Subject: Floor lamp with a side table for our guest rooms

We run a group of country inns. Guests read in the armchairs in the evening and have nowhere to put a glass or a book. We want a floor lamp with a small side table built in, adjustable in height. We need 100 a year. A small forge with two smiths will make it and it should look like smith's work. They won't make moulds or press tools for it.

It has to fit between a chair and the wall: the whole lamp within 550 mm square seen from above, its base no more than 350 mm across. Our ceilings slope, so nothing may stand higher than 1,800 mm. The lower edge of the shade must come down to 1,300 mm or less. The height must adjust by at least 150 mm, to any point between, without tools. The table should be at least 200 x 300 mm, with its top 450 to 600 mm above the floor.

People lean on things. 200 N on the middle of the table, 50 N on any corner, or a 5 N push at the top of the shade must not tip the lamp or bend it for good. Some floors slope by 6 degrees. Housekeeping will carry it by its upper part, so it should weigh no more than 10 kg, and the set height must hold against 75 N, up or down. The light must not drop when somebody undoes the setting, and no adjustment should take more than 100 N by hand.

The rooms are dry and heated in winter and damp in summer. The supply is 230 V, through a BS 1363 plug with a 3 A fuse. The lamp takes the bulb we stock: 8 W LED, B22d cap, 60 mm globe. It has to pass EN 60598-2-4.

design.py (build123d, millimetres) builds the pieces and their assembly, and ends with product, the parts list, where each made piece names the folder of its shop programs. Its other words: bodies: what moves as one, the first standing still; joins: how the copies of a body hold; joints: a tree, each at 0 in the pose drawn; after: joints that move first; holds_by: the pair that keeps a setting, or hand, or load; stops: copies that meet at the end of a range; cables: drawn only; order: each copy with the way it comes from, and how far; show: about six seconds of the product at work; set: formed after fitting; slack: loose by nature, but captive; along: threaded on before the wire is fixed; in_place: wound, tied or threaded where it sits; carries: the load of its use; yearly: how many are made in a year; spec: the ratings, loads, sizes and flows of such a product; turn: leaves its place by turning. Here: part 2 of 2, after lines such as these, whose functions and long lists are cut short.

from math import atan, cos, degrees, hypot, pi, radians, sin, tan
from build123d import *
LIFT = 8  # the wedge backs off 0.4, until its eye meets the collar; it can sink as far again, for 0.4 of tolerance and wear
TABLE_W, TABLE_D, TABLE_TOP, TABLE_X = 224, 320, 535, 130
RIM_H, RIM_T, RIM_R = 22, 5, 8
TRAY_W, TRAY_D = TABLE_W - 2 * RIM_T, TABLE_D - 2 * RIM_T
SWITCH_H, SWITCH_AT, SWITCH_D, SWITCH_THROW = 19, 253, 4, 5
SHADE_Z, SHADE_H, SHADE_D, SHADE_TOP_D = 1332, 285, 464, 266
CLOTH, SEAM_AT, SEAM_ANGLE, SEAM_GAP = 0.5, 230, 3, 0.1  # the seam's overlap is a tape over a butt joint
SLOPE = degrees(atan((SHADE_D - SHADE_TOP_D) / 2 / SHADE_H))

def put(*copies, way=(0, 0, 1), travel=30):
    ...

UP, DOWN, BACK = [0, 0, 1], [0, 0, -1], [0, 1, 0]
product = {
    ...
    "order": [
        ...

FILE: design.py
        put("Foot rivet-1", way=(-1, 0, 0)), put("Foot rivet-2", way=(1, 0, 0)),
        put("Ballast-1", way=(1, 0, 0)),  # it covers a rivet's tail
        put("Guide strap-1", travel=50),
        put("Upper collar-1", travel=50),
        {"put": ["Collar rivet-1", "Collar rivet-2"], "path": [[0, 17, 0], [0, 0, -35], [0, 40, 0]]},
        put("Back strap-1", travel=450),
        {"group": "table", "steps": [put("Table rim-1"), put("Bearer-1")]},
        put("@table"),

        {"group": "catch", "steps": [put("Catch-1"), put("Pull ring-1", way=(-1, 0, 0))]},
        {"put": ["@catch"], "path": [[11, 0, 0], [0, 0, -70], [-60, 0, 0]]},
        {"put": ["Pad lining-1"], "path": [[-5, 0, 0], [0, 0, 50]]},
        {"group": "gib", "steps": [put("Gib-1"), put("Gib lining-1", way=(1, 0, 0))]},
        {"put": ["@gib"], "path": [[12, 0, 0], [0, 0, 70]]},
        put("Buffer-1"),
        {"group": "stem", "steps": [put("Stem-1"), put("Stem plug-1"), put("Stop lug-1", way=BACK)]},
        # The stem goes in with the wedge up, behind a tapered pilot in its foot that parts the linings
        put("@stem", travel=500), put("Grommet-1", way=BACK),
        put("Guide screw-1", "Guide screw-2", way=BACK), put("Guide screw-3", way=(-1, 0, 0)),
        # The flex is threaded before the holder and the foot go on
        put("Nipple-1"), put("Sleeve-1", travel=60), put("Lamp holder-1", "Switch bar-1"),
        {"group": "foot", "steps": [put("Flex bush-1"), put("Cord grip-1"), put("Stop nut-1", way=BACK)]},
        put("@foot", way=DOWN, travel=50), put("Lock washer-1", way=BACK), put("Stop screw-1", way=BACK),
        put("Toothed washer-1", "Toothed washer-3", way=BACK), put("Earth tag-1", "Earth tag-3", way=BACK), put("Earth tag-2", way=BACK),
        put("Toothed washer-2", "Toothed washer-4", way=BACK), put("Earth screw-1", "Earth screw-2", way=BACK),
        {"group": "top", "steps": [put("Table board-1"), put("Table board-2", way=(0, -1, 0))]},
        put("@top"), put("Board screw-1", "Board screw-2", "Board screw-3", "Board screw-4", way=DOWN, travel=20),
        {"group": "cover", "steps": [put("Shade cover-1"), put("Seam tape-1", way=(cos(radians(SEAM_AT)), sin(radians(SEAM_AT)), tan(radians(SLOPE))))]},
        {"group": "shade", "steps": [put("Centre ring-1"), put("Shade arm-1", "Shade arm-2", "Shade arm-3"), put("Top wire-1"),
                                     put("@cover", travel=300), put("Bottom wire-1", way=DOWN),
                                     {"put": ["Bottom trim-1", "Top trim-1"], "in_place": "wound"}]},
        put("@shade", travel=100), put("Shade ring-1", travel=300),
        {"put": ["Bulb-1"], "turn": {"at": [0, 0, 0], "axis": UP, "angle": -25}, "path": [[0, 0, 260]]},
        put("Mains plug-1"),
    ],
    "show": [
        {"move": {"switch": SWITCH_THROW}, "seconds": 0.2}, {"move": {"switch": 0}, "seconds": 0.2}, {"light": True, "seconds": 0.6},
        {"move": {"release": LIFT}, "seconds": 0.4}, {"move": {"height": -130}, "seconds": 1.4}, {"move": {"release": 0}, "seconds": 0.4},
        {"move": {"swing": 12}, "seconds": 0.3}, {"move": {"swing": 0}, "seconds": 0.3},
        {"move": {"release": LIFT}, "seconds": 0.4}, {"move": {"height": 0}, "seconds": 1.4}, {"move": {"release": 0}, "seconds": 0.4},
    ],
    "carries": [{"on": ["Table board-1", "Table board-2"], "newtons": 30}],
    "spec": {"size": [None, None, SHADE_Z + SHADE_H], "volts": 230, "watts": 8, "ip": 20, "mates": [["Nipple-1", "M10x1"]],
             "loads": [{"on": "Table board-1", "newtons": 200, "way": DOWN, "at": [TABLE_X, 0, TABLE_TOP]},  # a hand leans on the table's middle
                       {"on": "Table board-1", "newtons": 50, "way": DOWN, "at": [TABLE_X + TRAY_W / 2 - RIM_R, TRAY_D / 2 - RIM_R, TABLE_TOP]},  # or on its outer corner
                       *[{"on": "Stem plug-1", "newtons": n, "way": way} for n, way in ((75, DOWN), (80, UP))],  # what the lock must hold; upward it bears the frame when the lamp is carried
                       {"on": "Pull ring-1", "newtons": 100, "way": DOWN},  # the hardest pull that seats the wedge
                       *[{"on": "Top wire-1", "newtons": 5, "way": way} for way in ([1, 0, 0], BACK)]]},  # a push on the shade, the ways it tips and sways most
}
